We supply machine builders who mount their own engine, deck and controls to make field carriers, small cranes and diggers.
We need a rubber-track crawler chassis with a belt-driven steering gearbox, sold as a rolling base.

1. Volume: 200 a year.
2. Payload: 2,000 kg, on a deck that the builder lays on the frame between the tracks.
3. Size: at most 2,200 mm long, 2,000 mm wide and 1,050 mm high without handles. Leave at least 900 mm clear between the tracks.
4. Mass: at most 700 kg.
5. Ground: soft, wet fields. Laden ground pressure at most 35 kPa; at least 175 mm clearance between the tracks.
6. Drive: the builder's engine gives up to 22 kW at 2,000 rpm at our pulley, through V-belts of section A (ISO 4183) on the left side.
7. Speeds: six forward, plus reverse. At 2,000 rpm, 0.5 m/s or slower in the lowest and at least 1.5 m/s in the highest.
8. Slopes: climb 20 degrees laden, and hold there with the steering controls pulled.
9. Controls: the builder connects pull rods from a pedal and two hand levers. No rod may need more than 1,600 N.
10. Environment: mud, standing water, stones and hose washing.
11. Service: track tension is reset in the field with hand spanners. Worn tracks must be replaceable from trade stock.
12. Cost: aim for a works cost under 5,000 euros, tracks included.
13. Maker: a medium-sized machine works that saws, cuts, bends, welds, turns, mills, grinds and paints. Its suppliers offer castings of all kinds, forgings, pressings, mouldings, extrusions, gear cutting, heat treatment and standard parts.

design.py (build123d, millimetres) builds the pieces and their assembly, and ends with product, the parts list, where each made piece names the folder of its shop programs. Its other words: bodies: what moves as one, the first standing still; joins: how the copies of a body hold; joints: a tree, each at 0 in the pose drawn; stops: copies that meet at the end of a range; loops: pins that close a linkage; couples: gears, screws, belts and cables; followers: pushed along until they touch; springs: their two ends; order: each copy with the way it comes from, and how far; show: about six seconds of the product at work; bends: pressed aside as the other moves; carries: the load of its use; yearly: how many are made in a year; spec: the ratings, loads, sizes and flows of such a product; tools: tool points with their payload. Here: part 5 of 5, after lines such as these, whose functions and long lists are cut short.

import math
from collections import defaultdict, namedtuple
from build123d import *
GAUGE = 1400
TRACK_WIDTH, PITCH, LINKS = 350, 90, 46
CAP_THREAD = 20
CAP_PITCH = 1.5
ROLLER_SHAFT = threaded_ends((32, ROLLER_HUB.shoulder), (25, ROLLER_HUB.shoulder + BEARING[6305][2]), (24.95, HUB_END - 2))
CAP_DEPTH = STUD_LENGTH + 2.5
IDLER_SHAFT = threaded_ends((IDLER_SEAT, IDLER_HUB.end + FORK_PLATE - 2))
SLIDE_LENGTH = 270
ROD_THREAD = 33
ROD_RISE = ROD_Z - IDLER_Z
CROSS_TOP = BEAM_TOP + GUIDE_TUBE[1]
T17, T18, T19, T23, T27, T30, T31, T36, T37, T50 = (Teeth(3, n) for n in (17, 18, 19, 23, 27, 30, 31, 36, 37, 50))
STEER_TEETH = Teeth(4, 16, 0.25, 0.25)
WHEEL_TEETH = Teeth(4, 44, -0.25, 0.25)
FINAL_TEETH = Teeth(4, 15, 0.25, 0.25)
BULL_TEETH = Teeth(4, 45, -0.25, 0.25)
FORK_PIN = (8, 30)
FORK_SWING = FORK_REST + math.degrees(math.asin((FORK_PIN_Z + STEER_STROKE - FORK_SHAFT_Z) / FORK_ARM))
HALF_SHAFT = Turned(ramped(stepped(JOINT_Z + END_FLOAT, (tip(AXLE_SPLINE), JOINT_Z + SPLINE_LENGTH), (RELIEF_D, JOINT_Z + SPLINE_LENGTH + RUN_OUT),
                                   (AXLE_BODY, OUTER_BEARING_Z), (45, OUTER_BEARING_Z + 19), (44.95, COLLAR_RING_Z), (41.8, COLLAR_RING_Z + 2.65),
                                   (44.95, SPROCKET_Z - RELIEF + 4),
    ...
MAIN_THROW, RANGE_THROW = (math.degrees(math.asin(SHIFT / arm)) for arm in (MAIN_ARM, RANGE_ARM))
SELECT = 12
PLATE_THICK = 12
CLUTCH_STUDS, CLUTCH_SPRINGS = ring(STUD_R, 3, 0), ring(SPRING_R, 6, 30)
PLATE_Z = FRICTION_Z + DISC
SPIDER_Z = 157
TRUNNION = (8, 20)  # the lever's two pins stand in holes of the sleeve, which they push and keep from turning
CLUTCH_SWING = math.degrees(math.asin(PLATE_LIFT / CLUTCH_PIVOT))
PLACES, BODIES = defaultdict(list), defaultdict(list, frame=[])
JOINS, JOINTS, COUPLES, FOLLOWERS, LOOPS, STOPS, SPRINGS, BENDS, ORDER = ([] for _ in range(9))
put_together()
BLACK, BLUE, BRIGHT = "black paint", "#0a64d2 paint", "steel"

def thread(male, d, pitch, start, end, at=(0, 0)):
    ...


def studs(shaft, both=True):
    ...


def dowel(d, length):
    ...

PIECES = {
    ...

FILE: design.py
    "Lock nut M12": {"bought": "ISO7040 M12", "finish": BLUE}, "Nut M20": {"bought": "ISO4032 M20", "finish": BLACK},
    "Dowel": dowel(6, 16), "Fork pin": dowel(*FORK_PIN), "Release pin": dowel(*TRUNNION),
    "Pin 6x30": dowel(6, 30), "Pin 6x40": dowel(6, 40), "Pin 6x60": dowel(6, 60),
}
PIECES["Roller shaft"]["threads"] = studs(ROLLER_SHAFT)
PIECES["Idler shaft"]["threads"] = studs(IDLER_SHAFT)
PIECES["Half shaft"]["threads"] = studs(HALF_SHAFT, both=False)
PIECES["Slide bar"]["threads"] = [thread(False, 20, 2.5, SLIDE_LENGTH - ROD_THREAD, SLIDE_LENGTH, (0, ROD_RISE))]
PIECES["Cap nut"]["threads"] = [thread(False, CAP_THREAD, CAP_PITCH, 0, CAP_DEPTH)]
PIECES["Release stud"]["threads"] = [thread(True, 8, 1.25, PLATE_Z + 2.5, PLATE_Z + 11), thread(True, 8, 1.25, SPIDER_Z - 11, SPIDER_Z + 2)]
PIECES["Pressure plate"]["threads"] = [thread(False, 8, 1.25, 0, PLATE_THICK, p) for p in CLUTCH_STUDS]

PAYLOAD = 2000
TURN_OF_SPROCKET = 360 * T50.count / T30.count * WHEEL_TEETH.count / STEER_TEETH.count * BULL_TEETH.count / FINAL_TEETH.count  # degrees of the pulley

# It is sold with no motor, cable or board: the buyer's engine turns the pulley by V-belts, under the buyer's guard.
# Rods from the buyer's pedal and hand levers pull the clutch lever with 1.1 kN and a steering lever with up to 1.4 kN.
# Six forward ratios from 13.75 to 60 give 0.4 to 1.75 m/s at 2000 rpm.
product = {
    "name": "Rubber-track crawler chassis with steering gearbox",
    "yearly": 200,
    "pieces": PIECES,
    "bodies": dict(BODIES),
    "joins": JOINS,
    "joints": JOINTS,
    "stops": STOPS,
    "loops": LOOPS,
    "couples": COUPLES,
    "followers": FOLLOWERS,
    "springs": SPRINGS,
    "bends": BENDS,
    "order": ORDER,
    "show": [
        {"move": {"pulley": -TURN_OF_SPROCKET}, "seconds": 2.5, "steady": True},
        {"move": {"right steering lever": FORK_SWING}, "seconds": 0.4},
        {"move": {"right steering lever": 0, "left steering lever": FORK_SWING}, "seconds": 0.4},
        {"move": {"left steering lever": 0, "clutch lever": CLUTCH_SWING}, "seconds": 0.4},
        {"move": {"main stub": MAIN_THROW, "range stub": 2 * RANGE_THROW}, "seconds": 0.5},
        {"move": {"gate": 2 * SELECT}, "seconds": 0.3},
        {"move": {"gate": 0}, "seconds": 0.3},
        {"move": {"main stub": 0, "range stub": 0}, "seconds": 0.5},
        {"move": {"clutch lever": 0}, "seconds": 0.2},
        {"move": {"pulley": -1.5 * TURN_OF_SPROCKET}, "seconds": 1.2, "steady": True},
    ],
    "tools": [{"on": "Cross tube-1", "at": [0, 0, CROSS_TOP], "payload_kg": PAYLOAD}],  # the middle of the buyer's deck
    "carries": [{"on": ["Cross tube-1", "Axle beam-1"], "newtons": 9.81 * PAYLOAD}],  # the buyer's deck lies on these two
    "spec": {"grams": 600000, "size": [1970, GAUGE + TRACK_WIDTH, 920]},
}
